**Kick-off: remote-controlled tracked brush mower**

Orchard owners and hill farmers need to clear grass, vines and woody brush on slopes where walking behind a mower or driving a tractor is dangerous. They buy through our dealers, who must be able to change wear parts and bearings with hand tools and stock spares. This is the middle-priced machine in our range. We plan 200 a year.

**Work**
- Cutting width 800 mm.
- Cutting height adjustable from 30 mm or lower to 130 mm or higher. One person sets it between jobs, engine stopped, without lifting the machine.
- Steady climbing on 25° slopes, holding there when stopped, and at least 2 km/h under that load.
- The engine must start, and the machine travel, with the cutter at rest.

**Limits**
- Up to 1.2 m wide, 2.0 m long and 1.0 m high, for farm gates, a small trailer and low branches.
- Up to 450 kg, with nominal ground pressure below 20 kPa.

**Engine**
Our dealers already service one air-cooled diesel: 15 hp at 3,600 rpm, 24 V electric start, and a fuel valve that closes without current. Its output shaft is 25 mm with an 8 mm key, 145 mm above the feet. The four foot bolts stand 127 mm apart along the shaft and 216 mm across it. Build round it.

**Surroundings and safety**
Expect rain, dust, chaff, wrapped grass and stones. Thrown objects will be tested to ISO 17101. A stop button on the machine, or a lost radio signal, must stop travel and shut the engine down.

**Our works**
We are a small plate and tube fabrication shop with a few lathes. This volume won't pay for moulds, castings of our own or press tools, and a small team assembles each machine from start to finish.

**Design reasoning**

**1. What the slope asks of the tracks**

I size for the limits: 450 kg on 25°. Gravity pulls with 450 × 9.81 × sin 25° = 1,866 N. Rolling resistance, taken as 8 % of the normal load, adds 320 N. A nine-tooth sprocket on 72 mm pitch has a radius of 103 mm, so each side needs 2,186 × 0.103 / 2 = 113 N m.

- Hydraulic motors would do it, but they need a pump, valves, tank and cooler. I choose two 24 V, 800 W brushless gearmotors, which steer by speed difference alone.
- Each gives 117 N m at 62 rpm, or 40 m/min. The 190 N m holding brake faces 96 N m.
- The motors draw 42 A each at rated load. A 75 A alternator carries most of that, and two 45 Ah batteries supply the rest.
- Each 160 mm track bears on about 800 mm between the rear roller and the idler: 4,415 N / 0.256 m² = 17 kPa.

**2. A cutter that fits the length**

A single 800 mm rotary blade sweeps 800 mm fore and aft. A flail rotor sweeps 343 mm. The blade would add about 460 mm and break the 2 m limit, so I use flails.

- Thirty pairs stand on three helices, 25 mm apart, and their outer tips span 800 mm.
- The rotor turns at 3,600 × 100/140 = 2,570 rpm, a tip speed of 46 m/s.
- Each flail swings freely, so it can fold back from a stone.

**3. Belts that stay tight while the head moves**

A belt straight from engine to rotor would see its centre distance change from 658 to 741 mm over the lift range. Instead the head hangs on the axis of a countershaft, 445 mm ahead of the crank and 318 mm from the rotor. Both belt distances then stay constant at every height.

- Both stages use banded twin B-section belts. The second is 1:1.
- The countershaft exists only on the right. On the left the head turns on a short fixed-axis pivot.
- Slots along the line of centres, with a jack screw each side, tension the rotor belt.

**4. Starting and travelling with the cutter still**

A centrifugal clutch would engage whenever the engine runs fast enough to charge. A hand lever therefore pulls a 130 mm flat pulley against the slack belt run.

- The cable pulls through a spring of 15.6 N/mm stretched 23 mm, about 360 N. It keeps pressing as the belt beds in.
- Released, the arm lands on a rubber buffer and presses a switch in the starter circuit. The starter turns only with the clutch out.

**5. Setting the cut and following the ground**

The height changes only between jobs, so a powered lift isn't worth its cost. An M20 × 2.5 screw joins the chassis to the head.

- Its working length of 140 to 244 mm swings the head from 9° up to 25° down. The flail tips then run 151 to 19 mm above the ground.
- The head is estimated at 95 kg, 0.28 m ahead of the pivot at the top setting. Over a 0.147 m lever that is 1.8 kN. The screw needs 1.8 kN × 9.2 mm × 0.19 = 3 N m, or about 30 N on the 100 mm crank.
- The lead angle is 2.5°, against a friction angle of about 8°, so the thread holds itself.
- The trunnion slides 40 mm in its posts. The screw can only pull, and the head rides up over a rise on two skids clamped to suit the cut.

**6. Keeping stones in**

A 3 mm hood follows the flails 16 to 20 mm away behind and above. Its front wall stands 160 mm ahead of them, to let growth in. A sliding apron with 24 chains covers the mouth, and a 5 mm rubber flap hangs behind. Skids and apron are reset by hand with each change of cut.

**7. A frame that locates everything**

A tube frame would need a jigged boss for every axle and bearing. Two 5 mm laser-cut side plates carry nearly all those holes, each plate's in one cut.

- The worst case is the head dropping back through its float, about 9 kN in the screw even with a polyurethane buffer.
- The posts turn this into 9 kN × 0.39 m = 3.5 kN m of torsion in a 70 × 70 × 4 mm beam. The nearer side takes 56 %, or 57 MPa of shear. Bending adds at most 62 MPa, which makes an equivalent (von Mises) stress of 117 of S235's 235 MPa; weld fatigue is still to be worked out.
- The overhung countershaft loads the right plate's ear to an estimated 310 MPa. That plate is S355; the left is S235.

**8. Dry electrics and tidy leads**

The box forms the chassis rear. Its lid laps over all four walls, and a filtered fan keeps it under slight pressure. Leads to engine and alternator leave by two grommets in the front wall; the long ones run in clips along the side plates. Track motors have screw-lock plugs, so the control panel is wired on the bench.

**Making, at 200 a year**

- **Plate and sheet:** laser cut and folded, MIG welded, powder coated. No tooling, so holes and tabs cost little.
- **Cross beams and cage:** sawn or bent tube, with vent holes for coating.
- **V-belt pulleys:** turned from continuous-cast iron bar, which needs no pattern.
- **Rotor:** tube, discs, stubs and lugs are welded in a jig. Journals and pulley seat are then ground between centres, because welding pulls them out of line, and the rotor is balanced with its flails on.
- **Flails:** C45, laser cut, bent, hardened to 45 HRC, edges ground.
- **Bought:** engine, gearmotors, alternator, tracks, belts, bearings, batteries, controller and radio.

**Assembly and service**

1. Weld and coat chassis, head, cage and guards.
2. Fit gearmotors, axles, wheels, sprockets and tracks.
3. Fit clutch, alternator and engine.
4. Lower the countershaft into its open slot, slip the clutch belt over its inner end, then bolt the inner bearing on its two stand-offs.
5. Put the rotor into the head from below, and close the slots with bolted straps.
6. Hang the head, then fit rotor belt, drum guard and lift screw.
7. Fit batteries, panel, lid, lever gate, cage and belt guard.

In service, one M10 bolt frees a flail pair, and two screws free the drum guard over the rotor belt. A new clutch belt passes the inner stand-offs one at a time, while the other holds the bearing.

**Check against the brief**

| Target | Verdict |
|---|---|
| 800 mm cut | Met: the flail tips span 800 mm |
| Height 30 to 130 mm | Met: 19 to 151 mm |
| Set by one person | Met by calculation: about 30 N, greased |
| 25° climb and hold | Holding torque met by calculation: 96 of 190 N m. Climbing not shown: 113 of 117 N m assumes 8 % rolling resistance, and 10 % uses up the rest. Measure it; if it is higher, the gearboxes need a larger reduction. Track grip and the engine's oil supply on the slope to be tested |
| 2 km/h | 2.4 km/h, if 117 N m is enough |
| 1.2 × 2.0 × 1.0 m | Met: 1,008 mm wide, 897 mm high, 1,779 mm long; 1.85 m with the head floated right up |
| 450 kg | Estimated at 355 to 406 kg. To be weighed |
| 20 kPa | Met: 17 kPa at 450 kg |
| Start and travel, cutter at rest | The clutch frees the belt and the tracks have their own motors. Drag of the slack belt on the rotor to be tested |
| Stop button, lost signal | The button drops contactor, brakes and fuel; the relay board closes the fuel valve when pulses cease. The tracks can run on the batteries alone, so the fuel valve's relay also feeds the contactor's coil, and both drop together. To be tested, and first whether the pulses do cease: some receivers repeat their last ones or send preset ones, and such a one must be replaced |
| Rain, dust, chaff and wrapped grass; ISO 17101, part 2 for flail mowers | To be tested |
| Hand-tool service | Met for flails, belts and flanged bearings. To be tested for the wheel bearings, which are pressed in |
| Middle price | Not costed; to be done before release |
| Specified engine | Met as drawn: feet 127 × 216 mm, 25 mm shaft with 8 mm key, 145 mm up |
| No moulds, own castings or press tools | Met: plate, tube and bar. Who hardens, grinds and balances is to be settled |
| Vines and woody brush | To be tested; the thickest stem is to be asked of the buyer |

**Trade-offs I accept, and three I don't**

- The rotor has no brake. Declutched, it may coast for up to a minute, so the operator should stop the engine with the clutch in. People will forget that, so the countershaft must get a spring-applied brake that the clutch lever frees; its stopping time has to be worked out and tested, and the lever will pull harder.
- The climb margin is only 4 N m a side at full mass, which stays open until rolling resistance is known.
- At full charge the alternator takes 28 V × 75 A = 2.1 kW, plus losses, from the rotor's share of 11 kW.
- Each belt rib carries up to 5.5 kW round a 100 mm pulley. The maker's rating for shock loads has to be checked first, and a shortfall needs a third rib. Belt life needs testing.
- The right ear has little margin in a hard drop. Many such drops could crack it and let the running head fall, so it needs a welded doubler, its thickness and weld ends to be worked out for fatigue; the bearing bolts there grow longer.
- A hump between the skids still gets cut.

A rotor that stops with the clutch out and an ear that outlasts hard drops are both missed: the model that follows has neither the brake nor the doubler. I won't release it for building until both are in and the climbing torque and belt rating are shown.

design.py (build123d, millimetres) builds the pieces and their assembly, and ends with product, the parts list, where each made piece names the folder of its shop programs. Its other words: bodies: what moves as one, the first standing still; joins: how the copies of a body hold; joints: a tree, each at 0 in the pose drawn; after: joints that move first; holds_by: the pair that keeps a setting, or hand, or load; flexible: thin and springy; stops: copies that meet at the end of a range; loops: pins that close a linkage; couples: gears, screws, belts and cables; followers: pushed along until they touch; rolls: how it runs on the floor; springs: their two ends; cables: drawn only; order: each copy with the way it comes from, and how far; show: about six seconds of the product at work; along: threaded on before the wire is fixed; yearly: how many are made in a year; spec: the ratings, loads, sizes and flows of such a product; turn: leaves its place by turning; drives: what moves each axis; tolerances: datums, sizes and fits that matter, by piece. Part 1 of 5:

FILE: design.py
"""Radio-controlled tracked flail mower, 800 mm. x to the right, y forward from the rear wall, z up from the floor."""
from math import acos, atan2, cos, degrees, dist, hypot, pi, radians, sin, sqrt, tan

from build123d import *


# Chassis and electrical box
HALF, PLATE = 310, 5
INNER = HALF - PLATE
BOX_LENGTH, BOX_FLOOR, BOX_TOP, BOX_SHEET = 440, 146, 525, 2
SHEET = 2
LID_TOP, LID_FLANGE, LID_DRIP, LID_SCREW_X, LID_SCREW_Z = BOX_TOP + SHEET, 30, 16, 172, 508
GRILLE_Z, FAN_HOLES = 372, 92
GRILLE_RINGS = ((47, 12, 5, 90), (26, 12, 4, 45))  # radius, width, slots, angle of the first
BRACKET_SCREW_X, BRACKET_SCREW_Z = (-182, -148, 148, 182), 405
NAMEPLATE, NAMEPLATE_AT, NAMEPLATE_RIVETS = (130, 78, 1), (-226, 73), (120, 68)
FENDER_TOP, FENDER_SHEET, FENDER_END = 430, 4, 1108
FENDER_WIDTHS = (110, 88, 44)  # at the rear, at the front corner, at the nose
FENDER_HOLES = (((25, 36), 12), ((75, 235), 8))
RAIL_TOP = 440
EAR_ROOT = 120  # the ears that carry the head run down to the rail so far behind its pivot
CROSS, CROSS_WALL, CROSS_Y, CROSS_VENT, CROSS_VENT_X = 50, 3, (520, 850), 6, 245
LIFT_BEAM, LIFT_BEAM_WALL, LIFT_BEAM_AT, CROSS_PLAY = 70, 4, (1005, 250), 0.6  # it runs through the lift posts and takes their pull as torsion
LIFT_BEAM_TOP = LIFT_BEAM_AT[1] + LIFT_BEAM / 2
LOW_CROSS_Y = (470, 860)  # ties between the track beams
WINDOWS = ((570, 205, 230), (810, 205, 150), (690, 335, 230))  # lightening windows
DECK_Z, DECK, DECK_X, DECK_Y = 319, 6, (-76, 141), (495, 930)
BEAM, BEAM_WALL, BEAM_Y, BEAM_Z = (40, 80), 3, (118, 1010), 102
TAB, TAB_HOLE = (60, 30, 6), 45
M8_HOLE, M10_HOLE, M12_HOLE, M14_HOLE, WELD_NUT_HOLE, BIG_WELD_NUT_HOLE = 9, 11, 13.5, 15.5, 10.5, 14.8
LEAD_HOLE, LEAD_HOLES = 32, ((100, 470), (-255, 470))  # in the front wall
SIDE_LEAD_HOLE, SIDE_LEAD_AT = 22, (70, 462)
CLIP, CLIP_Y, CLIP_Z, LOW_CLIP_Z, CLIP_BOLT = (16, 14, 2), (600, 760), 416, 257, 20  # lead clips: bore, width, band
FAN, FAN_AT, FAN_SCREWS, FAN_FLANGE = (120, 38), (-100, 420), 105, 4  # in the front wall
AIR_SLOT, AIR_PITCH, OUTLETS, OUTLET_AT = 7, 11, 10, (175, 140, 130)  # the fan's grille, and outlets under the track motors: x, y, length
FILTER, FILTER_SCREWS, LOUVRE, FILTER_MAT, OUTLET_MAT = (150, 126, 26), 135, 9, (120, 10), (156, 150, 10)  # the fan's filter: flange, hood, depth; mats over inlet and outlets

# Cage
TUBE, TUBE_WALL, CAGE_X, CAGE_BEND = 32, 2, 328, 70
CAGE_Y, CAGE_TOP, CAGE_FALL = (487, 1055), 889, 6.3
CROSSBAR_Y, CROSSBAR_EAR, CROSSBAR_VENT = (577, 982), 7, 4
FOOT, FOOT_BOLT, FOOT_OFFSET = (42, 90, 5), 32, 4
FOOT_TOP = FENDER_TOP + FOOT[2]
SCREEN_Z, SCREEN_ROWS, SCREEN_SLOT, SCREEN_PITCH, SCREEN_LEAN, SCREEN_SLOTS = (668, 812), (710, 775), (64, 6), 14, 24, 42

# Running gear: rubber track 160 x 72 x 32
TRACK_X, TRACK_WIDTH, TRACK_PITCH, TRACK_LINKS = 402, 160, 72, 32
CARCASS, LUG_HEIGHT, HORN_HEIGHT, TRACK_PHASE = 14, 18, 22, 20
SPROCKET, TEETH, TOOTH, SPROCKET_PLATE, SPROCKET_KEY = (208, 278), 9, 15, 15, 36  # the teeth stand so far past the pitch line
PITCH_RADIUS = TEETH * TRACK_PITCH / (2 * pi)
ROLLER, IDLER, WHEEL_RIM, WHEEL_HUB, WHEEL_WIDTH = 120, 166, 26, 60, 44
ROLLER_Y = (160, 360, 560, 760)
ROLLER_Z, IDLER_Z = (CARCASS + LUG_HEIGHT + d / 2 for d in (ROLLER, IDLER))
BEARING, BEARING_PRESS, BEARING_FLOAT = (20, 47, 14), 0.02, 0.5  # 6204-2RS; the far seat is deeper, so that only the near ring meets its shoulder
HUB_X = TRACK_X - WHEEL_WIDTH / 2
AXLE_COLLAR, AXLE_SHANK, AXLE_THREAD = HUB_X - HALF - BEAM[0], BEAM[0] + PLATE - 2, 28
AXLE_HOLE = BEARING[0] + 0.5
TRACK_SLIDE, TENSION_LUG, TENSION_LUG_Y, TENSION_EYE = (-40, 20), (34, 44, 10), 875, 16  # the idler slides back to fit the track, forward to tension it
TRACK_SCREW, BELT_SCREW = 100, 80
GEARBOX_NOSE, GEARBOX_BOLTS, GEARBOX_DEPTH, MOTOR_OFFSET = 70, 100, 65, 70
MOTOR_SOCKET, MOTOR_PLUG, PLUG_THREAD = (14, -170), (38, 35), (32, 12)
SHAFT_END, KEY, KEY_SEAT, KEYWAY = 30, (8, 7), 4, 3.3  # DIN 6885 on 25 and 30 mm shafts: key, depth in the shaft and in the hub
WIDE_KEY, WIDE_KEY_SEAT = (10, 8), 5  # DIN 6885 on the 35 mm shaft
END_WASHER = (44, 5)

# Engine and belts: B section ribs, A section for the alternator
CRANK, CRANK_SHAFT, CRANK_HEIGHT = (690, 470), 25, 145
ENGINE_FEET = [(x, y) for x in (-35, 92) for y in (-108, 108)]
ENGINE_SLIDE = (-15, 5)  # the engine slides in slots: 10 shorter to 30 longer in the clutch belt
PIVOT, ROTOR, SHAFT = (1135, 470), (1390, 280), 35
ARM, ARM_ANGLE = dist(PIVOT, ROTOR), degrees(atan2(ROTOR[1] - PIVOT[1], ROTOR[0] - PIVOT[0]))
SMALL_PULLEY, LARGE_PULLEY, ALTERNATOR_PULLEY, PULLEY_WIDTH, PULLEY_DISH = 100, 140, 65, 44, 16
B_GROOVE, A_GROOVE, GROOVE_PITCH, GROOVE_ANGLE, GROOVE_RIM, BELT_BAND = (16.2, 14), (13, 12), 19, 34, 3.5, 2  # ISO 4183
BELT_X, ALTERNATOR_BELT_X, CRANK_SHOULDER, HEAD_PULLEY_X, PULLEY_BOSS, BOSS_RADIUS = 200, 156, 146, 462, 20, 33
PULLEY_X = BELT_X - PULLEY_WIDTH / 2
ALTERNATOR, ALTERNATOR_FOOT_X, ALTERNATOR_EAR = (900, 455), (50, 110), 85
STRAP_X, STRAP_BOSS, STRAP_PLATE = 130, (785, 555), 5
OVAL_BOLTS, OVAL_RADIUS, SQUARE_BOLTS, SQUARE_FLANGE, FLANGE, INSERT_HEIGHT, INSERT_SCREW = 130, 45, 92, 117, 16, 44.4, 39  # UCFL207 and UCF207
SHAFT_SLOT, SHAFT_SLOT_ANGLE = 40, 45  # the countershaft comes into the side plate from above and in front
TAKE_UP = (-20, 25)  # the head slides along the line of centres: in to fit the rotor belt, out to tension it
STAND_OFF, SHAFT_TUBE, TUBE_FLANGE = (30, 15, 22), 42, 3  # the clutch belt passes one stand-off at a time, while the other holds the bearing
KEEPER_ROD, KEEPER_BEND, KEEPER_PATH = 8, 12, [(132, 736, DECK_Z + DECK), (132, 736, 345), (178, 736, 415), (228, 736, 415)]
KEEPER_PIN, KEEPER_PIN_AT = (6, 62), (715, 535)
GUARD_X, GUARD_TOP, GUARD_Y, GUARD_ROLL, GUARD_WRAP, GUARD_NOSE, GUARD_SKIRT = (141, 240), 570, (665, 1166), 90, 125, 58, 404
VENTS, VENT, VENT_X, VENT_Y, VENT_PITCH = 13, (30, 7), 191, 769, 23.5
GUARD_BOLT = (172, 743)
GUARD_SEAM, GUARD_JOINT, GUARD_SCREWS = 1, (1040, 480), ((1000, 458), (1065, 458), (1198, 432))  # the guard ends at the bend; its nose is a part of its own
GUARD_FLAP, GUARD_LOW, GUARD_INNER_Y, GUARD_INNER_SLOT = 420, 390, (945, 1075), 56  # the nose closes round the countershaft's pulley
PAN_X, PAN_REAR, PAN_RIM, PAN_DRAINS = (GUARD_X[0], GUARD_X[1] - 2 * SHEET), (596, 426), (412, 472, 448), (4, 20, 948)  # the pan under the belts; its rim behind, at the screws and under the countershaft; drains: count, pitch, y
PAN = (PAN_REAR, (PAN_REAR[0], DECK_Z), (885, DECK_Z), (925, LIFT_BEAM_TOP), (1045, LIFT_BEAM_TOP), (GUARD_Y[1] + GUARD_NOSE - 2 * SHEET, GUARD_FLAP))
DRUM, DRUM_X, DRUM_POSTS, POST_BAR = 85, 520, ((105, 45), (200, -40)), 18  # the guard also covers the pivot bearing
DRUM_SPAN = ARM + TAKE_UP[1]
DRUM_MIDDLE = DRUM_SPAN / 2

# Cutting head: all but its hood
CUT, HEAD_HALF, HEAD_PLATE, HEAD_ARM_X = 800, 410, 5, -250
HEAD_OUT = HEAD_HALF + HEAD_PLATE
HOOD_SHEET, HOOD_BACK, HOOD_TOP, HOOD_FRONT, HEAD_BEAM_Y = 3, 1200, 470, 1724, 1375
HOOD_HEEL, HOOD_KNEE, HOOD_BROW, HOOD_NOSE = (HOOD_BACK, 340), (1275, HOOD_TOP), (1469, HOOD_TOP), (HOOD_FRONT, 372)
HOOD = ((1262, 139), (HOOD_BACK, 201), HOOD_HEEL, HOOD_KNEE, HOOD_BROW, HOOD_NOSE, (HOOD_FRONT, 325))
FLAP, FLAP_Z, FLAP_STRIP, FLAP_SCREW_Z = (596, 5), 15, (26, 3), 220  # the rear flap hangs between the tracks, 10 to 31 above the ground at every cut
FLAP_SCREWS = [(110 * (k - 2.5), FLAP_SCREW_Z) for k in range(6)]
APRON_LIP, APRON_TOP, APRON_GAP, APRON_CHEEK, APRON_BOLT = (1770, 320), 500, 0.5, 4, (1697, 350)  # the apron carries the curtain; sizes with it pushed right up
APRON_TRAVEL, APRON_DROP = 150, 130  # it is let down with the cut, so that the chains end 45 or more below the flails, or on the ground
APRON_PLAY = 0.5  # between each cheek and the head's side, until the clamp draws the cheek in
APRON_HALF = HEAD_OUT + APRON_PLAY
CHAINS, CHAIN_PITCH, CHAIN_Y, CHAIN_ROD, CHAIN_LINK = 24, 33, 1748, 10, (6, 42, 12)  # DIN 763; a chain stretched toward the rotor ends 16 or more short of the flails
CHAIN_Z, CHAIN_ROD_LENGTH = APRON_LIP[1] + CHAIN_ROD / 2, 2 * (HEAD_OUT + APRON_CHEEK) + 30
BAR_TUBE, BAR_Y, BAR_Z, BAR_CORNER, BAR_BEND = 25, 1350, (435, 690), (118, 107), 60
BAR_X = HEAD_OUT + BAR_TUBE / 2
SKID, SKID_SHOE, SKID_WEB, SKID_BEND, SKID_FILLET = 182, (50, 6), (34, 8), 60, 12  # the sole's distance from the rotor's axis with the skid up; width or height, and thickness
SKID_FLAT, SKID_HEEL, SKID_TOE = (-55, 230), (95, 30), (100, 60)  # the flat's ends; length and angle of the ends that turn up
SKID_PIVOT, SKID_LEG, SKID_LEG_WIDTH, SKID_STRAP = (-95, -120), 290, 46, 5  # it swings about its heel and is clamped through the slot in its leg, so that its toe meets the ground first
SKID_SWING, SKID_DROP = 52, 36  # it is let down with the cut, to 10 to 20 above the ground
ROTOR_TUBE, ROTOR_WALL, ROTOR_HALF, ROTOR_DISC, STUB_DISC_X = 88.9, 4.5, 390, (124, 8), 285
ROTOR_SEAT, ROTOR_SPIGOT, ROTOR_PLAY, ROTOR_VENT = 82, 4, 0.1, (30, 8)  # the tube's ends are bored for the discs
STUB_BAR, STUB_SHOULDER, STUB_STOCK, GRINDING_RELIEF, CENTRE_HOLE = 40, 404, 0.45, (2, 0.3), 5.2  # the journals keep this stock a side until the rotor is welded
PLUG_HOLE, PLUG_X, PLUG_ANGLES = 10, STUB_DISC_X + ROTOR_DISC[1] / 2, (30, 210)  # for the plug welds to the stub discs
STATIONS, HELICES, PIN_RADIUS = 30, 3, 80  # three helices of one full turn: force and couple balance, and neighbours stand 120 degrees or more apart
LUG_PLATE, BUSH = 6, (16, 10.2, 9)
FLAIL_SHEET, FLAIL_SHANK, FLAIL_BLADE, FLAIL_BEND, FLAIL_WIDTHS, FLAIL_RADIUS = 4, 45, 55, 36, (36, 50), 8
FLAIL_WING, BEVEL, BEVEL_LAND, BEVEL_START, SERRATIONS, SERRATION_PITCH = 16, 30, 0.8, 10, 3, 10
FLAIL_PLAY = BUSH[2] / 2 - FLAIL_SHEET
STATION_END = CUT / 2 - FLAIL_BLADE * sin(radians(FLAIL_BEND)) - FLAIL_SHEET * cos(radians(FLAIL_BEND)) - FLAIL_PLAY / 2

# Lift screw
LIFT_RANGE, LIFT_X, LIFT_TOP, LIFT_NUT, LIFT_PLATE = (-25, 9), 36, (1205, 640), (1370, 640), 8
FLOAT = 40  # the screw only pulls: when the ground lifts the skids, its trunnion slides back in the posts
LIFT_BUFFER, BUFFER_SEAT = (50, 17, 40), (52, 16.5, 5)  # ISO 10069-1 elastomer spring and its seats: the head falling back through its float pulls with 9 kN and squeezes it by 11
SKID_TILT = -LIFT_RANGE[0]  # pushed right up, the skids lie level at the lowest cut
TRUNNION, LIFT_THREAD, LIFT_PITCH, LIFT_JOURNAL, CRANK_THROW = (50, 40, 76), 20, 2.5, 16, 100
LIFT_LUG_X = TRUNNION[2] / 2 + (BUSH[2] - LIFT_PLATE) / 2
LIFT_CHEEKS = (LIFT_X - LIFT_LUG_X - LIFT_PLATE, LIFT_X + LIFT_LUG_X)
INNER_BEARING_X = LIFT_CHEEKS[1] + LIFT_PLATE + STAND_OFF[2]
THRUST_BEARING, THRUST_RACE, FRICTION_SPRING, FRICTION_SPRING_FREE = (15, 28, 9), 3, (22, 2.5, 16), 22  # 51102; outside, wire, fitted length
LINK, LINK_ANGLE = dist(LIFT_TOP, LIFT_NUT), degrees(atan2(LIFT_NUT[1] - LIFT_TOP[1], LIFT_NUT[0] - LIFT_TOP[0]))
LIFT_STOPS, CRANK_FLATS, TRUNNION_TAP, LIFT_COLLAR = (115, 269), (14, 10), 17, 26
LIFT_SHOULDER, LIFT_END = LIFT_STOPS[0] - 24, LIFT_STOPS[1] + 36  # an M20 locknut at each end of the thread is the stop

# Belt clutch
CLUTCH_PIVOT, CLUTCH_IDLER, CLUTCH_PULLEY, CLUTCH_SWING = (850, 345), (960, 422), 130, 25  # released, the pulley gives the belt 31 mm of slack
CLUTCH_X, CLUTCH_PLATE, CLUTCH_PIN, CLUTCH_POST, CLUTCH_EYE, RETURN_EYE = 260, 8, 20, 75, -14, (62, 2)
CLUTCH_HUB_BAR, CLUTCH_BOSS, CLUTCH_COLLAR, CLUTCH_LOBE = 30, 21, 3, (-22, 50, 20)  # the arm runs inside the guard, and its lobe covers the hub's slot in the pan
CLUTCH_LINE = CLUTCH_PIVOT[1] + CLUTCH_POST
WIRE_EYE, CLUTCH_SPRING, CLUTCH_SPRING_FREE = (14, 6, 28), (26, 4, 117), 94  # between wire and arm: it holds 355 N on the arm as the belt beds in
CABLE_STOP_Y, SPRING_TAB_Z, RETURN_SPRING, ADJUSTER, ADJUSTER_OUT = 635, 226, (14, 1.6), (35, 12), 16
ARM_END, CLUTCH_NOSE, CLUTCH_BUFFER, BUFFER_STUD = 18, (152, 40, 12), (25, 20), (6, 10)  # released, the crank's nose lies on a rubber buffer
SWITCH_Y, SWITCH_BUSH, SWITCH_PLUNGER, SWITCH_PRESS, SWITCH_STROKE = 950, 20, (5, 10), 3, 8  # the start switch, which the released crank presses; a hard fall on the buffer adds 4
GATE_X, GATE_Y, GATE_TOP, GATE_SHEET, GATE_FOOT, GATE_BOLT_PITCH = (352, 397), (185, 372), 530, 3, 32, 22
LEVER_PIVOT, LEVER_ROD, LEVER_LEAN, LEVER_X, LEVER_ROCK, LEVER_CATCH = (255, 480), 10, 43, 364, 13, 8
LEVER_HUB, LEVER_PIN, LEVER_SEAT, LEVER_EYE = (18, 45, 45), 12, 10, 41  # the hub's width, height and length
LEVER_SLOT, LEVER_SLOT_FLOOR, ROCK_PIN, ROCK_RADIUS = (LEVER_ROD + 0.3, 18), 8.5, 4, 16  # the rod rocks sideways on a cross pin
LEVER_KNEE, LEVER_KINK, LEVER_UPPER, LEVER_BEND, KNOB, KNOB_THREAD = 88, 17, 116, 20, 40, 16
GATE_EAR_X, GATE_MIDDLE = GATE_X[0] - GATE_SHEET, sum(GATE_X) / 2
LEVER_SPRING, LEVER_SPRING_FREE, LEVER_SPRING_RADIUS, LEVER_SPRING_BORE = (10, 1.6, 21), 26, 27.5, 10.5
THROTTLE_CLAMP_Z, THROTTLE = 634, (492, 644)

# Electrics
BATTERY, BATTERY_Y, BATTERY_GAP, CLAMP_BOLT_X, CLAMP = (197, 165, 170), 340, 0.2, 210, (448, 44, 18)
TRAY, TRAY_RIM, TRAY_PAD, BATTERY_POSTS = (400, 171), 22, (15, 3), (64, -58)  # inside
TRAY_Z = BOX_FLOOR + BOX_SHEET
BATTERY_TOP = TRAY_Z + SHEET + BATTERY[2]
BRACKET_X, BRACKET_Y, BRACKET_Z = (128, 200), 72, (350, 490)
CONTROLLER, CONTROLLER_HOLES, CONTROLLER_Z = (150, 120, 48), (130, 100), 420
BOARD, BOARD_AT, STANDOFF = (112, 80, 1.6), (-58, 420), 12
BOARD_HOLES = [(x, y) for x in (-52, 0, 52) for y in (-36, 36)]
BOARD_TERMINALS, BOARD_PLUG = (-33, -11, 11, 33), (-46, 8)  # supply, starter, fuel valve with contactor, beacon; the receiver's plug
CONTACTOR_AT, FUSE_AT, RECEIVER_AT, FOOT_SCREWS = (52, 424), (24, 364), (34, 474), 58
CONTROL_FUSE_AT, CHARGE_FUSE_AT, STARTER_RELAY_AT = (108, 420), (250, 465), (170, 400)  # upright on the bracket; the others on the front wall
STOP_AT, STOP_HOLE, STOP_STROKE = (229, 471), 22.5, 4
ISOLATOR_AT = (250, 410)  # in the front wall
BEACON_AT, BEACON_MAGNETS = (-203, 348), 66
ANTENNA_AT = (-380, 342)
TRANSMITTER_AT, TRANSMITTER_TURN = (59, 256), -4.5

# Hexagon bolts and nuts by thread: across flats, head, nut, locknut, pitch (ISO 4017, 4032, 10511)
HEXAGONS = {4: (7, 2.8, 3.2, 5, 0.7), 6: (10, 4, 5.2, 7, 1), 8: (13, 5.3, 6.8, 9.2, 1.25), 10: (16, 6.4, 8.4, 11.4, 1.5),
            12: (18, 7.5, 10.8, 14.4, 1.75), 14: (21, 8.8, 12.8, 17, 2), 16: (24, 10, 14.8, 19.6, 2), 20: (30, 12.5, 18, 24, 2.5)}
WASHERS = {4: (4.3, 9, 0.8), 8: (8.4, 16, 1.6), 10: (10.5, 20, 2), 12: (13, 24, 2.5), 14: (15, 28, 2.5), 16: (17, 30, 3)}  # ISO 7089
WHEEL_WASHER, THICK_WASHER, THIN_NUT = (28, 5.5, 2.5), (28, 8.75, 4), 4  # ISO 7092 M16, DIN 6340 M10, ISO 4035 M8
WELD_NUTS = {8: (14, 5.6, 0.9, WELD_NUT_HOLE), 12: (19, 8.6, 1.4, BIG_WELD_NUT_HOLE)}  # DIN 929: across flats, height, pilot, hole

RIGHT, LEFT, FORE, AFT, UP, DOWN = (1, 0, 0), (-1, 0, 0), (0, 1, 0), (0, -1, 0), (0, 0, 1), (0, 0, -1)
SIDES, CUTS = (-1, 1), Mode.SUBTRACT


# Sketches and features that many pieces share

def polar(radius, angle, centre=(0, 0)):
    return centre[0] + radius * cos(radians(angle)), centre[1] + radius * sin(radians(angle))


def outline(corners, plane=Plane.XY):
    """A polygon through (x, y) or (x, y, corner radius)."""
    points = [c[:2] for c in corners]
    clockwise = sum(a[0] * b[1] - a[1] * b[0] for a, b in zip(points, points[1:] + points[:1])) < 0
    with BuildSketch(plane) as sketch:
        with BuildLine():
            Polyline(*(points[::-1] if clockwise else points), close=True)
        make_face()
        for x, y, radius in (c for c in corners if len(c) == 3):
            fillet(sketch.vertices().sort_by_distance((x, y, 0))[0], radius)
    return sketch.sketch


def folded(line, thickness, radius, plane=Plane.XY):
    """The section of a bent sheet: one face follows the line, the metal lies to its left."""
    ways = [atan2(b[1] - a[1], b[0] - a[0]) for a, b in zip(line, line[1:])]
    near, far = [], []
    for (x, y), before, after in zip(line, ways[:1] + ways, ways + ways[-1:]):
        turn = (after - before + pi) % (2 * pi) - pi
        other = polar(thickness / cos(turn / 2), degrees(before + turn / 2) + 90, (x, y))
        near.append((x, y, radius + thickness * (turn > 0)) if turn else (x, y))
        far.append((*other, radius + thickness * (turn < 0)) if turn else other)
    return outline(near + far[::-1], plane)


def tangents(wheels):
    """For each run of a belt that goes anticlockwise round wheels (x, y, radius; negative on its back): the angle of its outward normal."""
    pairs = zip(wheels, wheels[1:] + wheels[:1])
    return [degrees(atan2(b[1] - a[1], b[0] - a[0]) - acos((a[2] - b[2]) / dist(a[:2], b[:2]))) for a, b in pairs]


def loop(wheels, grow=0):
    """That belt's line, starting where it comes onto the first wheel."""
    normals, edges = tangents(wheels), []
    for k, wheel in enumerate(wheels):
        onto, off, following = normals[k - 1], normals[k], wheels[(k + 1) % len(wheels)]
        wrap = (off - onto) % 360 if wheel[2] > 0 else -((onto - off) % 360)
        edges.append(Edge.make_three_point_arc(*[polar(wheel[2] + grow, onto + wrap * f, wheel) for f in (0, 0.5, 1)]))
        edges.append(Edge.make_line(polar(wheel[2] + grow, off, wheel), polar(following[2] + grow, off, following)))
    return Wire(edges)


def loop_length(wheels):
    normals = tangents(wheels)
    runs = [sqrt(dist(a[:2], b[:2]) ** 2 - (a[2] - b[2]) ** 2) for a, b in zip(wheels, wheels[1:] + wheels[:1])]
    return sum(runs) + sum(w[2] * radians((normals[k] - normals[k - 1]) % 360) for k, w in enumerate(wheels))


def hull(circles, plane=Plane.XY):
    """The face that a band round the circles (x, y, radius) encloses."""
    return plane * Face(loop(circles))


def oval(radius, ear, span, plane=Plane.XY):
    """A two-bolt flange, its ears above and below."""
    return hull([(0, 0, radius), (0, span / 2, ear), (0, 0, radius), (0, -span / 2, ear)], plane)


def block(xs, ys, zs, radius=0, axis=Axis.Z, mode=Mode.ADD):
    """A box between two values on each axis; its edges along the axis, or all with None, are rounded."""
    box = Solid.make_box(xs[1] - xs[0], ys[1] - ys[0], zs[1] - zs[0], Plane((xs[0], ys[0], zs[0])))
    add(box.fillet(radius, box.edges().filter_by(axis) if axis else box.edges()) if radius else box, mode=mode)


def barrel(start, way, length, diameter, mode=Mode.ADD):
    add(Solid.make_cylinder(diameter / 2, length, Plane(start, z_dir=way)), mode=mode)


def holes(places, diameter, plane=Plane.XY, reach=(-1, 30)):
    add([Solid.make_cylinder(diameter / 2, reach[1] - reach[0], Plane(plane.from_local_coords((*p, reach[0])), z_dir=plane.z_dir)) for p in places], mode=CUTS)


def turn(profile, plane=Plane.XY, mode=Mode.ADD):
    """A profile of (radius, height) revolved about the plane's normal."""
    revolve(outline(profile, plane * Plane.XZ), Axis(plane.origin, plane.z_dir), mode=mode)


def piped(corners, diameter, radius, wall=0):
    """A rod or tube bent through the corners."""
    with BuildPart() as part:
        with BuildLine() as path:
            FilletPolyline(*corners, radius=radius)
        with BuildSketch(Plane(corners[0], z_dir=Vector(corners[1]) - Vector(corners[0]))):
            Circle(diameter / 2)
            if wall:
                Circle(diameter / 2 - wall, mode=CUTS)
        sweep(path=path.line)
    return part.part


def keyway(bore, width, depth, length):
    block((0, bore / 2 + depth), (-width / 2, width / 2), (-length, length), mode=CUTS)


def key_seat(shaft, width, depth, middle, length):
    with BuildSketch(Plane((shaft / 2 - depth, 0, middle), x_dir=UP, z_dir=RIGHT)) as seat:
        SlotOverall(length, width)
    extrude(seat.sketch, amount=depth + 1, mode=CUTS)


def grid(width, height, centre=(0, 0)):
    return [(centre[0] + a * width / 2, centre[1] + b * height / 2) for a in SIDES for b in SIDES]


def at(x, y, z, way=UP, across=None):
    """A place whose z points the given way."""
    return Location(Plane((x, y, z), x_dir=across or (FORE if way[0] else RIGHT), z_dir=way))


def flat(x, y=0, z=0, angle=0):
    """A place for what is drawn in side view: its x runs forward, its y up."""
    return at(x, y, z, RIGHT) * Rot(0, 0, angle)


def side(s, x, y, z):
    """A place on the left (-1) or right (1) whose z points outward."""
    return at(s * x, y, z, (s, 0, 0))


REAR = Plane((0, 0, 0), x_dir=RIGHT, z_dir=AFT)


# Places that follow from the sizes

def track_wheels(idler_y):
    half = CARCASS / 2
    return [(*SPROCKET, PITCH_RADIUS), (ROLLER_Y[0], ROLLER_Z, ROLLER / 2 + half), (idler_y, IDLER_Z, IDLER / 2 + half)]


def idler_place():
    """Where the idler stands when the track is taut."""
    y = 950
    for _ in range(12):
        y += (TRACK_LINKS * TRACK_PITCH - loop_length(track_wheels(y))) / 2
    return y


def on_arm(along, across=0):
    """A place given from the head's pivot, along the line to the rotor and across it."""
    return polar(across, ARM_ANGLE + 90, polar(along, ARM_ANGLE, PIVOT))


def on_skid(along, up):
    """A place given from the rotor's axis, along the skid's flat and square to it."""
    return polar(up, SKID_TILT + 90, polar(along, SKID_TILT, ROTOR))


def skid_line(depth):
    """The corners of a line that follows the skid's sole, so far below the rotor's axis."""
    rise = SKID - depth
    heel, toe = (SKID_FLAT[0] + rise * tan(radians(SKID_HEEL[1] / 2)), -depth), (SKID_FLAT[1] - rise * tan(radians(SKID_TOE[1] / 2)), -depth)
    return [polar(SKID_HEEL[0] - heel[0] + SKID_FLAT[0], 180 - SKID_HEEL[1], heel), heel, toe, polar(SKID_TOE[0] + toe[0] - SKID_FLAT[1], SKID_TOE[1], toe)]


def on_clutch(place, angle=0):
    """A place given from the clutch's pivot with the clutch in, as it lies when the arm has turned so far."""
    return polar(place[1], angle + 90, polar(place[0], angle, CLUTCH_PIVOT))


def cage_height(y):
    return CAGE_TOP - (y - CAGE_Y[0]) * tan(radians(CAGE_FALL))


IDLER_Y = idler_place()
TRACK_WHEELS = track_wheels(IDLER_Y)
TOOTH_ANGLE = tangents(TRACK_WHEELS)[-1] + degrees(TRACK_PHASE / PITCH_RADIUS)
AXLES = [(y, ROLLER_Z) for y in ROLLER_Y] + [(IDLER_Y, IDLER_Z)]
GEARBOX_HOLES = [polar(GEARBOX_BOLTS / 2, a) for a in (45, 135, 225, 315)]
FOOT_BOLTS = [(CAGE_X + FOOT_OFFSET, y + s * FOOT_BOLT) for y in CAGE_Y for s in SIDES]
CHAIN_X = [(k - (CHAINS - 1) / 2) * CHAIN_PITCH for k in range(CHAINS)]
FLAIL_STATIONS = [(STATION_END * (2 * k / (STATIONS - 1) - 1), 360 * (k % HELICES / HELICES + k // HELICES * HELICES / STATIONS)) for k in range(STATIONS)]
POST_PLACES = [on_arm(*place) for place in DRUM_POSTS]
SKID_SEAT = SKID - SKID_SHOE[1]
SKID_CLAMP, SKID_PIVOT_HOLE = polar(SKID_LEG, 0, SKID_PIVOT), 10.5
BUFFER_Y = on_clutch(CLUTCH_NOSE, -CLUTCH_SWING)[0]
IDLER_SLOT, IDLER_SLIDE = IDLER_Y + sum(TRACK_SLIDE) / 2, TRACK_SLIDE[1] - TRACK_SLIDE[0]
HEAD_BEAM = (HEAD_BEAM_Y, HOOD_TOP + CROSS / 2)
ALTERNATOR_PIVOT, ALTERNATOR_TOP = [(ALTERNATOR[0], ALTERNATOR[1] + s * ALTERNATOR_EAR) for s in SIDES]
STRAP, STRAP_ANGLE = dist(STRAP_BOSS, ALTERNATOR_TOP), degrees(atan2(ALTERNATOR_TOP[1] - STRAP_BOSS[1], ALTERNATOR_TOP[0] - STRAP_BOSS[0]))
STANDOFFS = [(BOARD_AT[0] + x, BOARD_AT[1] + z) for x, z in BOARD_HOLES]
SMALL_FEET = [polar(s * FOOT_SCREWS / 2, angle, place) for place, angle in ((CONTACTOR_AT, 0), (FUSE_AT, 0), (CONTROL_FUSE_AT, 90)) for s in SIDES]
WALL_FEET = [polar(s * FOOT_SCREWS / 2, 0, place) for place in (CHARGE_FUSE_AT, STARTER_RELAY_AT) for s in SIDES] + grid(FAN_SCREWS, FAN_SCREWS, FAN_AT)
FILTER_FEET = grid(FILTER_SCREWS, FILTER_SCREWS, FAN_AT)


# Chassis

def chassis_side(left):
    (y, z), low, front = PIVOT, BEAM_Z - BEAM[1] / 2 - 6, LIFT_BEAM_AT[0] + 50
    with BuildPart() as part:
        extrude(outline([(0, BOX_FLOOR), (75, BOX_FLOOR, 10), (BEAM_Y[0] - 8, low, 10), (BEAM_Y[1] + 25, low, 20), (front, 235, 40), (1110, 360, 30), (y + 25, 380, 20),
                         (y + 52, z, 80), (y + 22, z + 90, 20), (y - 22, z + 90, 20), (y - EAR_ROOT, RAIL_TOP, 15), (BOX_LENGTH, RAIL_TOP, 5), (BOX_LENGTH, BOX_TOP, 3), (0, BOX_TOP, 3)]), PLATE)
        with BuildSketch():
            with Locations((IDLER_SLOT, IDLER_Z)):
                SlotCenterToCenter(IDLER_SLIDE, AXLE_HOLE)
            for *middle, width in WINDOWS:
                with Locations(tuple(middle)):
                    RectangleRounded(width, 80, 30)
            if not left:
                with Locations(polar(40, SHAFT_SLOT_ANGLE, PIVOT)):
                    SlotCenterToCenter(80, SHAFT_SLOT, rotation=SHAFT_SLOT_ANGLE)
        extrude(amount=PLATE, mode=CUTS)
        holes(AXLES[:-1], AXLE_HOLE)
        holes([SPROCKET], GEARBOX_NOSE + 0.5)
        holes([(SPROCKET[0] + a, SPROCKET[1] + b) for a, b in GEARBOX_HOLES], M10_HOLE)
        holes([(y, z + s * OVAL_BOLTS / 2) for s in SIDES], M14_HOLE)
        holes([(clip, CLIP_Z - CLIP_BOLT if left else LOW_CLIP_Z + CLIP_BOLT) for clip in CLIP_Y], 6.6)
        if left:
            holes([PIVOT], SHAFT_SLOT)
            holes([STOP_AT], STOP_HOLE)
            holes([SIDE_LEAD_AT], SIDE_LEAD_HOLE)
        else:
            holes([CLUTCH_PIVOT], 12.5)
    return part.part


def make_left_side_plate():
    return chassis_side(left=True)


def make_right_side_plate():
    return chassis_side(left=False)


def make_box_shell():
    """Rear wall, floor and front wall in one."""
    with BuildPart() as part:
        extrude(folded([(0, BOX_TOP - 3), (0, BOX_FLOOR), (BOX_LENGTH, BOX_FLOOR), (BOX_LENGTH, BOX_TOP - 3)], BOX_SHEET, BOX_SHEET, Plane.YZ), INNER, both=True)
        with BuildSketch(REAR):
            with Locations((0, GRILLE_Z)):
                Circle(12)
                for radius, width, count, first in GRILLE_RINGS:
                    span = 360 / count - degrees((width + 5) / radius)
                    for k in range(count):
                        SlotArc(Edge.make_circle(radius, start_angle=-span / 2, end_angle=span / 2), width, rotation=first + 360 * k / count)
        extrude(amount=-BOX_SHEET, mode=CUTS)
        with BuildSketch(REAR.offset(-BOX_LENGTH)):  # the fan's inlet
            for x in range(-4 * AIR_PITCH, 5 * AIR_PITCH, AIR_PITCH):
                with Locations((FAN_AT[0] + x, FAN_AT[1])):
                    SlotOverall(2 * sqrt((FAN[0] / 2 - 4) ** 2 - x ** 2), AIR_SLOT, rotation=90)
        extrude(amount=BOX_SHEET, mode=CUTS)
        with BuildSketch(Plane.XY.offset(BOX_FLOOR)):  # the air leaves past the track motors
            with Locations(*[(s * OUTLET_AT[0], OUTLET_AT[1]) for s in SIDES]):
                with GridLocations(AIR_PITCH + 3, 0, OUTLETS, 1):
                    SlotOverall(OUTLET_AT[2], AIR_SLOT, rotation=90)
        extrude(amount=BOX_SHEET, mode=CUTS)
        rear, front = (-10, 1), (-BOX_LENGTH - 1, 10 - BOX_LENGTH)
        holes(grid(FAN_HOLES, FAN_HOLES, (0, GRILLE_Z)), 4.5, REAR, rear)
        holes([(x, BRACKET_SCREW_Z) for x in BRACKET_SCREW_X], M8_HOLE, REAR, rear)
        holes([(s * LID_SCREW_X, LID_SCREW_Z) for s in SIDES], WELD_NUT_HOLE, REAR, (front[0], rear[1]))
        holes(LEAD_HOLES, LEAD_HOLE, REAR, front)
        holes([ISOLATOR_AT], STOP_HOLE, REAR, front)
        holes(WALL_FEET, 5.4, REAR, front)
        holes(FILTER_FEET, 4.5, REAR, front)
        holes([(s * CLAMP_BOLT_X, BATTERY_Y) for s in SIDES] + grid(500, 360, (0, BOX_LENGTH / 2)), M8_HOLE, Plane.XY.offset(BOX_FLOOR))  # clamp bolts and drains
    return part.part


def make_lid():
    """All four flanges go over the walls, so that rain runs off outside."""
    rear, front, half, relief = -SHEET, BOX_LENGTH + SHEET, HALF + 2 * SHEET, 2 * SHEET + 1
    with BuildPart() as part:
        extrude(folded([(front, LID_TOP - LID_FLANGE), (front, LID_TOP), (rear, LID_TOP), (rear, LID_TOP - LID_FLANGE)], SHEET, SHEET, Plane.YZ), half - relief, both=True)
        extrude(folded([(half, LID_TOP - LID_DRIP), (half, LID_TOP), (-half, LID_TOP), (-half, LID_TOP - LID_DRIP)], SHEET, SHEET, REAR.offset(-rear - relief)), front - rear - 2 * relief, dir=FORE)
        holes([(s * LID_SCREW_X, LID_SCREW_Z) for s in SIDES], M8_HOLE, REAR, (-front - 1, 1 - rear))
        holes(grid(*NAMEPLATE_RIVETS, NAMEPLATE_AT), 3.1, Plane.XY.offset(BOX_TOP))
    return part.part


def make_nameplate():
    with BuildPart() as part:
        with BuildSketch():
            RectangleRounded(*NAMEPLATE[:2], 2)
        extrude(amount=NAMEPLATE[2])
        holes(grid(*NAMEPLATE_RIVETS), 3.1)
    return part.part


def make_fender():
    rear, corner, nose = FENDER_WIDTHS
    with BuildPart() as part:
        extrude(outline([(0, 0), (rear, 0, 18), (corner, FENDER_END - 46, 10), (nose, FENDER_END, 10), (0, FENDER_END)]), FENDER_SHEET)
        for place, diameter in FENDER_HOLES:
            holes([place], diameter)
        holes([(x - HALF, y) for x, y in FOOT_BOLTS], M8_HOLE)
    return part.part


def box_tube(half, size=CROSS, wall=CROSS_WALL):
    with BuildPart() as part:
        with BuildSketch(Plane.YZ):
            RectangleRounded(size, size, 2 * wall)
            RectangleRounded(size - 2 * wall, size - 2 * wall, wall, mode=CUTS)
        extrude(amount=half, both=True)
        holes([(CROSS_VENT_X, 0)], CROSS_VENT, reach=(-size, 0))  # vent and drain
    return part.part


def make_lift_beam():
    with BuildPart() as part:
        add(box_tube(INNER, LIFT_BEAM, LIFT_BEAM_WALL))
        holes([(CLUTCH_X, BUFFER_Y - LIFT_BEAM_AT[0])], BUFFER_STUD[0], reach=(0, LIFT_BEAM))  # tapped for the clutch buffer
    return part.part


def make_cross_member():
    return box_tube(INNER)


def make_left_track_beam():
    """A channel; the side plate closes it to a box."""
    depth, half = BEAM[0], BEAM[1] / 2
    with BuildPart() as part:
        extrude(folded([(-half, depth), (-half, 0), (half, 0), (half, depth)], BEAM_WALL, BEAM_WALL, Plane.YZ.offset(BEAM_Y[0])), BEAM_Y[1] - BEAM_Y[0], dir=RIGHT)
        holes([(y, ROLLER_Z - BEAM_Z) for y in ROLLER_Y], AXLE_HOLE)
        with BuildSketch():
            with Locations((IDLER_SLOT, IDLER_Z - BEAM_Z)):
                SlotCenterToCenter(IDLER_SLIDE, AXLE_HOLE)
        extrude(amount=BEAM_WALL, mode=CUTS)
    return part.part


def make_right_track_beam():
    with BuildPart() as part:
        add(mirror(make_left_track_beam(), Plane.XY, mode=Mode.PRIVATE))
    return part.part


def make_tension_lug():
    width, height, thickness = TENSION_LUG
    with BuildPart() as part:
        extrude(outline([(0, -height / 2), (width, 6 - height / 2, 8), (width, height / 2 - 6, 8), (0, height / 2)]), thickness)
        holes([(TENSION_EYE, 0)], M12_HOLE)
    return part.part


def make_engine_plate():
    with BuildPart() as part:
        block(DECK_X, DECK_Y, (0, DECK), 10)
        block((-25, 65), (CRANK[0] - 85, CRANK[0] + 85), (0, DECK), 30, mode=CUTS)  # for the oil drain
        with BuildSketch():
            with Locations(*[(x, CRANK[0] + y + sum(ENGINE_SLIDE) / 2) for x, y in ENGINE_FEET]):
                SlotCenterToCenter(ENGINE_SLIDE[1] - ENGINE_SLIDE[0], M10_HOLE, rotation=90)
        extrude(amount=DECK, mode=CUTS)
    return part.part


def tab_plate(width, pitch):
    length, _, thickness = TAB
    with BuildPart() as part:
        extrude(outline([(0, -width / 2), (length, -width / 2, 10), (length, width / 2, 10), (0, width / 2)]), thickness)
        holes({(TAB_HOLE, s * pitch / 2) for s in SIDES}, M8_HOLE)
    return part.part


def make_tab():
    return tab_plate(TAB[1], 0)


def make_gate_foot():
    return tab_plate(GATE_BOLT_PITCH + 22, GATE_BOLT_PITCH)


def make_lift_post():
    """Welded all round the lift beam. The right one also carries the countershaft's inner bearing."""
    (y, z), (top_y, top_z) = PIVOT, LIFT_TOP
    with BuildPart() as part:
        extrude(hull([(*LIFT_BEAM_AT, 60), (y, z - OVAL_BOLTS / 2, 24), (top_y, top_z, 22), (top_y - FLOAT, top_z, 22)]), LIFT_PLATE, dir=UP)
        extrude(hull([(1044, 345, 22), (1108, 462, 12)]), LIFT_PLATE, dir=UP, mode=CUTS)
        with BuildSketch():
            with Locations((LIFT_BEAM_AT[0], LIFT_BEAM_AT[1] - CROSS_PLAY / 2)):
                RectangleRounded(LIFT_BEAM + CROSS_PLAY, LIFT_BEAM + CROSS_PLAY, 2 * LIFT_BEAM_WALL)
            with Locations((top_y - FLOAT / 2, top_z)):
                SlotCenterToCenter(FLOAT, BUSH[0] + 0.4)
        extrude(amount=LIFT_PLATE, mode=CUTS)
        holes([(y, z + s * OVAL_BOLTS / 2) for s in SIDES], M14_HOLE)
    return part.part


# Cage

HOOP_PATH = [(0, CAGE_Y[0], FOOT_TOP), (0, CAGE_Y[0], CAGE_TOP), (0, CAGE_Y[1], cage_height(CAGE_Y[1])), (0, CAGE_Y[1], FOOT_TOP)]


def make_cage_hoop():
    return piped(HOOP_PATH, TUBE, CAGE_BEND, TUBE_WALL)


def make_crossbar():
    with BuildPart() as part:
        with BuildSketch(Plane.YZ):
            Circle(TUBE / 2)
            Circle(TUBE / 2 - TUBE_WALL, mode=CUTS)
        extrude(amount=CAGE_X - CROSSBAR_EAR, both=True)
        holes([(s * CAGE_X, 0) for s in SIDES], TUBE, reach=(-TUBE, TUBE))
        holes([(0, 0)], CROSSBAR_VENT, Plane.XZ, (0, TUBE))  # vent
    return part.part


def make_cage_foot():
    with BuildPart() as part:
        with BuildSketch():
            RectangleRounded(*FOOT[:2], 10)
        extrude(amount=FOOT[2])
        holes([(0, s * FOOT_BOLT) for s in SIDES], M8_HOLE)
        holes([(0, 0)], 6)  # vent
    return part.part


def make_screen():
    half = CAGE_X - TUBE / 2
    with BuildPart() as part:
        with BuildSketch():
            with Locations((0, sum(SCREEN_Z) / 2)):
                Rectangle(2 * half, SCREEN_Z[1] - SCREEN_Z[0])
            with Locations(*[(0, z) for z in SCREEN_ROWS]):
                with GridLocations(SCREEN_PITCH, 0, SCREEN_SLOTS, 1):
                    SlotOverall(*SCREEN_SLOT, rotation=90 + SCREEN_LEAN, mode=CUTS)
        extrude(amount=SHEET)
    return part.part


# Running gear

def make_track():
    """Rubber over steel cores: zigzag lugs outside, guide horns inside, sprocket holes between the cores."""
    half, line = CARCASS / 2, loop(TRACK_WHEELS)
    zigzag = [(-20, 14), (-22, 33), (-6, 43), (-6, 55), (-18, 66), (-18, 84), (8, 84), (8, 72), (22, 63), (22, 37), (6, 27), (6, 14)]

    def link(distance):
        u = distance / line.length % 1
        return Location(Plane(line.position_at(u), x_dir=line.tangent_at(u), z_dir=line.tangent_at(u).cross(Vector(UP))))

    with BuildPart() as core:
        for s in SIDES:
            extrude(outline([(a, s * b) for a, b in zigzag], Plane.XY.offset(1)), half + LUG_HEIGHT + 1, dir=UP, taper=7)
            extrude(outline([(-14, -3), (-6, -half - HORN_HEIGHT), (6, -half - HORN_HEIGHT), (14, -3)], Plane.XZ.offset(s * 20)), 6, both=True)
    with BuildPart() as part:
        extrude(Face(loop(TRACK_WHEELS, half), [loop(TRACK_WHEELS, -half)]), TRACK_WIDTH / 2, both=True)
        add([link(TRACK_PHASE + (k + 0.5) * TRACK_PITCH) * solid for k in range(TRACK_LINKS) for solid in core.solids()])
        add([link(TRACK_PHASE + k * TRACK_PITCH) * Solid.make_box(30, 18, 30, Plane((-15, -9, -15))) for k in range(TRACK_LINKS)], mode=CUTS)
        extrude(Face(loop(TRACK_WHEELS, half + LUG_HEIGHT)), TRACK_WIDTH / 2, both=True, mode=Mode.INTERSECT)
    return part.part


def make_sprocket():
    root, tip = PITCH_RADIUS - CARCASS / 2, PITCH_RADIUS + TOOTH
    tooth = outline([(root - 4, -15), (tip, -6, 4), (tip, 6, 4), (root - 4, 15)])
    with BuildPart() as part:
        with BuildSketch():
            Circle(root)
            with PolarLocations(0, TEETH):
                add(tooth)
            for k in range(4):
                SlotArc(Edge.make_circle(60, start_angle=-19, end_angle=19), 36, rotation=45 + 90 * k, mode=CUTS)
            Circle(25.15, mode=CUTS)
        extrude(amount=SPROCKET_PLATE)
    return part.part


SPROCKET_SEAT = (WHEEL_WIDTH - SPROCKET_PLATE) / 2
SPROCKET_HUB = [(15.5, 0), (27.5, 0), (28, 0.5), (28, SPROCKET_SEAT), (25, SPROCKET_SEAT), (25, WHEEL_WIDTH - 1), (24, WHEEL_WIDTH),
                (15.5, WHEEL_WIDTH), (SHAFT_END / 2, WHEEL_WIDTH - 0.5), (SHAFT_END / 2, 0.5)]


def make_sprocket_hub():
    with BuildPart() as part:
        turn(SPROCKET_HUB)
        keyway(SHAFT_END, KEY[0], KEYWAY, WHEEL_WIDTH)
    return part.part


FAR_SEAT = WHEEL_WIDTH - BEARING[2] - BEARING_FLOAT


def bearing_seats():
    """Two 6204 seats with a shoulder between them, from the far face back."""
    seat, width, far = (BEARING[1] - BEARING_PRESS) / 2, BEARING[2], WHEEL_WIDTH
    return [(seat + 0.5, far), (seat, far - 0.5), (seat, FAR_SEAT), (20.5, FAR_SEAT), (20.5, width), (seat, width), (seat, 0.5), (seat + 0.5, 0)]

def wheel_profile(diameter):
    hub, rim, near, far = WHEEL_HUB / 2, diameter / 2, (WHEEL_WIDTH - WHEEL_RIM) / 2, (WHEEL_WIDTH + WHEEL_RIM) / 2
    return [(hub - 1, 0), (hub, 1), (hub, near), (rim - 12, near), (rim, near + 2), (rim, far - 2), (rim - 12, far), (hub, far), (hub, WHEEL_WIDTH - 1), (hub - 1, WHEEL_WIDTH)] + bearing_seats()


def turned(profile):
    with BuildPart() as part:
        turn(profile)
    return part.part


ROLLER_HOLES, IDLER_HOLES, CLUTCH_HOLES = ([polar(radius, 360 * k / count) for k in range(count)] for radius, count in ((43, 8), (55, 10), (44, 8)))
ROLLER_HOLE, WHEEL_HOLE = 20, 24


def lightened(profile, places, diameter=WHEEL_HOLE):
    with BuildPart() as part:
        turn(profile)
        holes(places, diameter, reach=(0, WHEEL_WIDTH))
    return part.part


def make_roller():
    return lightened(wheel_profile(ROLLER), ROLLER_HOLES, ROLLER_HOLE)


def make_idler():
    return lightened(wheel_profile(IDLER), IDLER_HOLES)


def stud_end(diameter, start, way, length):
    """A threaded end with its relief and chamfer, from its shoulder to the axis."""
    radius, pitch = diameter / 2, HEXAGONS[diameter][4]
    root, tip = radius - 0.75 * pitch, start + way * length
    return [(root, start), (root, start + way * 3), (radius, start + way * 3), (radius, tip - way * 1.5), (radius - 1.5, tip), (0, tip)]


JOURNAL = WHEEL_WIDTH - 2
BEARING_END = [(BEARING[0] / 2, 0), (BEARING[0] / 2, JOURNAL - 0.5), (BEARING[0] / 2 - 0.5, JOURNAL)] + stud_end(16, JOURNAL, 1, 28)
WHEEL_AXLE = stud_end(16, -AXLE_COLLAR - AXLE_SHANK, -1, AXLE_THREAD)[::-1] + [
    (9.5, -AXLE_COLLAR - AXLE_SHANK), (10, 0.5 - AXLE_COLLAR - AXLE_SHANK), (10, -AXLE_COLLAR), (18, -AXLE_COLLAR), (18, -3), (13.5, -3), (13.5, 0)] + BEARING_END
SPACER, SLEEVE = (26, AXLE_HOLE, WHEEL_WIDTH - 2 * BEARING[2]), (30, 21, BEAM[0] - BEAM_WALL)


def make_wheel_axle():
    return turned(WHEEL_AXLE)


def ring(outer, bore, length, edge=0.3):
    a, b = bore / 2, outer / 2
    return [(a, 0), (b - edge, 0), (b, edge), (b, length - edge), (b - edge, length), (a, length)]


def make_bearing_spacer():
    return turned(ring(*SPACER))


def make_axle_sleeve():
    """Keeps the axle's nut from crushing the track beam."""
    return turned(ring(*SLEEVE))


def make_end_washer():
    with BuildPart() as part:
        barrel((0, 0, 0), UP, END_WASHER[1], END_WASHER[0])
        holes([(0, 0)], M10_HOLE)
    return part.part


OUTPUT_SHOULDER = HUB_X - INNER
OUTPUT_END = OUTPUT_SHOULDER + WHEEL_WIDTH - 2


def make_gearbox():
    with BuildPart() as part:
        extrude(hull([(0, 0, 64), (-MOTOR_OFFSET, 0, 66)]), GEARBOX_DEPTH, dir=DOWN)
        fillet(part.faces().sort_by(Axis.Z)[0].edges(), 6)
        turn([(0, 0), (GEARBOX_NOSE / 2, 0), (GEARBOX_NOSE / 2, 12), (31, 16), (31, OUTPUT_SHOULDER - 8), (0, OUTPUT_SHOULDER - 8)])
        holes([(0, 0)], 38.1, reach=(-50, 100))
        holes(GEARBOX_HOLES, 10, reach=(-24, 0))
    return part.part


def make_track_motor():
    """Brushless motor with Hall sensors, the brake under its end cap."""
    with BuildPart() as part:
        turn([(0, 0), (60, 0), (60, -14), (63, -14), (63, -112), (60, -112), (60, -125), (48, -125), (48, -155, 8), (0, -155)], Plane((-MOTOR_OFFSET, 0, -GEARBOX_DEPTH)))
        (x, face), (diameter, length) = MOTOR_SOCKET, PLUG_THREAD
        block((55 - MOTOR_OFFSET, x + 21), (-21, 21), (face, face + 40), 4, Axis.X)
        barrel((x, 0, face), DOWN, length, diameter)
    return part.part


def make_motor_plug():
    (outer, length), (diameter, depth) = MOTOR_PLUG, PLUG_THREAD
    return turned([(diameter / 2, 0), (outer / 2, 0), (outer / 2, length / 2), (12, length - 8), (12, length), (0, length), (0, depth + 1), (diameter / 2, depth + 1)])


def make_gearbox_output():
    with BuildPart() as part:
        turn([(0, -50), (19, -50), (19, OUTPUT_SHOULDER), (SHAFT_END / 2, OUTPUT_SHOULDER), (SHAFT_END / 2, OUTPUT_END - 1), (SHAFT_END / 2 - 1, OUTPUT_END), (5, OUTPUT_END), (5, OUTPUT_END - 26), (0, OUTPUT_END - 26)])
        key_seat(SHAFT_END, KEY[0], KEY_SEAT, OUTPUT_SHOULDER + 21, SPROCKET_KEY)
    return part.part


# Belt drives

def grooves(middles, pitch_diameter, section):
    rim, (width, depth) = pitch_diameter / 2 + GROOVE_RIM, section
    floor = width / 2 - depth * tan(radians(GROOVE_ANGLE / 2))
    return [p for z in middles for p in ((rim, z - width / 2), (rim - depth, z - floor), (rim - depth, z + floor), (rim, z + width / 2))]


def bore(diameter, start, end):
    return [(diameter / 2 + 0.5, end), (diameter / 2, end - 0.5), (diameter / 2, start + 0.5), (diameter / 2 + 0.5, start)]


def pulley_profile(hole, boss):
    rim, dish, middles = LARGE_PULLEY / 2 + GROOVE_RIM, PULLEY_WIDTH - PULLEY_DISH, [(PULLEY_WIDTH + s * GROOVE_PITCH) / 2 for s in SIDES]
    back = [(BOSS_RADIUS - 1, -boss), (BOSS_RADIUS, 1 - boss), (BOSS_RADIUS, 0)] if boss else []
    return back + [(rim - 0.5, 0), (rim, 0.5), *grooves(middles, LARGE_PULLEY, B_GROOVE), (rim, PULLEY_WIDTH - 0.5), (rim - 0.5, PULLEY_WIDTH),
                   (52, PULLEY_WIDTH), (50, dish), *bore(hole, -boss, dish)]


ENGINE_PULLEY_WIDTH, ENGINE_RIM = PULLEY_X + PULLEY_WIDTH - CRANK_SHOULDER, SMALL_PULLEY / 2 + GROOVE_RIM
ENGINE_PULLEY = [(ENGINE_RIM - 0.5, 0), (ENGINE_RIM, 0.5), *grooves([ALTERNATOR_BELT_X - CRANK_SHOULDER], SMALL_PULLEY, A_GROOVE),
                 *grooves([BELT_X - CRANK_SHOULDER + s * GROOVE_PITCH / 2 for s in SIDES], SMALL_PULLEY, B_GROOVE),
                 (ENGINE_RIM, ENGINE_PULLEY_WIDTH - 0.5), (ENGINE_RIM - 0.5, ENGINE_PULLEY_WIDTH), (32, ENGINE_PULLEY_WIDTH),
                 (30, ENGINE_PULLEY_WIDTH - PULLEY_DISH), *bore(CRANK_SHAFT, 0, ENGINE_PULLEY_WIDTH - PULLEY_DISH)]


def make_engine_pulley():
    with BuildPart() as part:
        turn(ENGINE_PULLEY)
        keyway(CRANK_SHAFT, KEY[0], KEYWAY, ENGINE_PULLEY_WIDTH)
    return part.part


def make_countershaft_pulley():
    with BuildPart() as part:
        turn(pulley_profile(SHAFT, PULLEY_BOSS))
        keyway(SHAFT, WIDE_KEY[0], KEYWAY, PULLEY_WIDTH)
        barrel((0, 0, -PULLEY_BOSS / 2), LEFT, 40, 8, CUTS)
    return part.part


def make_head_pulley():
    with BuildPart() as part:
        turn(pulley_profile(SHAFT_END, 0))
        keyway(SHAFT_END, KEY[0], KEYWAY, PULLEY_WIDTH)
    return part.part


PULLEY_SEAT = PULLEY_WIDTH - PULLEY_DISH
SHAFT_TIP = HEAD_PULLEY_X + PULLEY_SEAT - 1
COUNTERSHAFT_START, STUB_START = INNER_BEARING_X + 1, STUB_DISC_X - 10
HEAD_KEY, MIDDLE_KEY = (HEAD_PULLEY_X + 13.5, 22), (PULLEY_X + 4, 40)  # middle, length


PULLEY_END = [(SHAFT / 2, HEAD_PULLEY_X - 0.5), (SHAFT / 2 - 0.5, HEAD_PULLEY_X), (SHAFT_END / 2, HEAD_PULLEY_X), (SHAFT_END / 2, SHAFT_TIP - 1), (SHAFT_END / 2 - 1, SHAFT_TIP),
              (5, SHAFT_TIP), (5, SHAFT_TIP - 24), (4.25, SHAFT_TIP - 24), (4.25, SHAFT_TIP - 30), (0, SHAFT_TIP - 32.5)]


def relief(diameter, shoulder):
    """The groove into which the grinding wheel runs out."""
    width, depth = GRINDING_RELIEF
    return [(diameter / 2 - depth, shoulder), (diameter / 2 - depth, shoulder + width), (diameter / 2, shoulder + width)]


STUB_BODY = [(0, STUB_START), (STUB_BAR / 2 - 1, STUB_START), (STUB_BAR / 2, STUB_START + 1), (STUB_BAR / 2, STUB_SHOULDER - 0.5), (STUB_BAR / 2 - 0.5, STUB_SHOULDER), *relief(SHAFT, STUB_SHOULDER)]
DRIVE_STUB = STUB_BODY + PULLEY_END[:2] + relief(SHAFT_END, HEAD_PULLEY_X) + PULLEY_END[3:]
IDLE_STUB = STUB_BODY + [(SHAFT / 2, HEAD_PULLEY_X - 1), (SHAFT / 2 - 1, HEAD_PULLEY_X), (3, HEAD_PULLEY_X), (0, HEAD_PULLEY_X - CENTRE_HOLE)]


def make_countershaft():
    with BuildPart() as part:
        turn([(0, COUNTERSHAFT_START), (SHAFT / 2 - 1, COUNTERSHAFT_START), (SHAFT / 2, COUNTERSHAFT_START + 1), *PULLEY_END])
        key_seat(SHAFT_END, KEY[0], KEY_SEAT, *HEAD_KEY)
        key_seat(SHAFT, WIDE_KEY[0], WIDE_KEY_SEAT, *MIDDLE_KEY)
    return part.part


PIVOT_COLLAR, PIVOT_SHANK = (45, 8), LIFT_PLATE + SLEEVE[2] - 2
PIVOT_END = INNER + HEAD_ARM_X - 1
PIVOT_SHAFT = stud_end(16, -PIVOT_SHANK, -1, AXLE_THREAD)[::-1] + [
    (9.5, -PIVOT_SHANK), (10, 0.5 - PIVOT_SHANK), (10, 0), (PIVOT_COLLAR[0] / 2, 0), (PIVOT_COLLAR[0] / 2, PIVOT_COLLAR[1]), (SHAFT / 2, PIVOT_COLLAR[1]),
    (SHAFT / 2, PIVOT_END - 1), (SHAFT / 2 - 1, PIVOT_END), (0, PIVOT_END)]


def make_pivot_shaft():
    """The head's left pivot, in line with the countershaft: bolted in the head arm's slot, it turns only with the head."""
    return turned(PIVOT_SHAFT)


def make_bearing_stand_off():
    return turned(ring(*STAND_OFF))


SHAFT_TUBE_LENGTH = HEAD_HALF - HALF - TUBE_FLANGE - 3


def make_shaft_tube():
    """Stands still round the countershaft, from the chassis to the head."""
    return coil(SHAFT_TUBE, TUBE_WALL, SHAFT_TUBE_LENGTH)


def make_tube_flange():
    with BuildPart() as part:
        extrude(oval(30, 16, OVAL_BOLTS), TUBE_FLANGE, dir=UP)
        holes([(0, 0)], SHAFT_TUBE - 2 * TUBE_WALL)
        holes([(0, s * OVAL_BOLTS / 2) for s in SIDES], M14_HOLE)
    return part.part


def make_drive_stub():
    with BuildPart() as part:
        turn(DRIVE_STUB)
        key_seat(SHAFT_END, KEY[0], KEY_SEAT, *HEAD_KEY)
    return part.part


def make_idle_stub():
    return turned(IDLE_STUB)
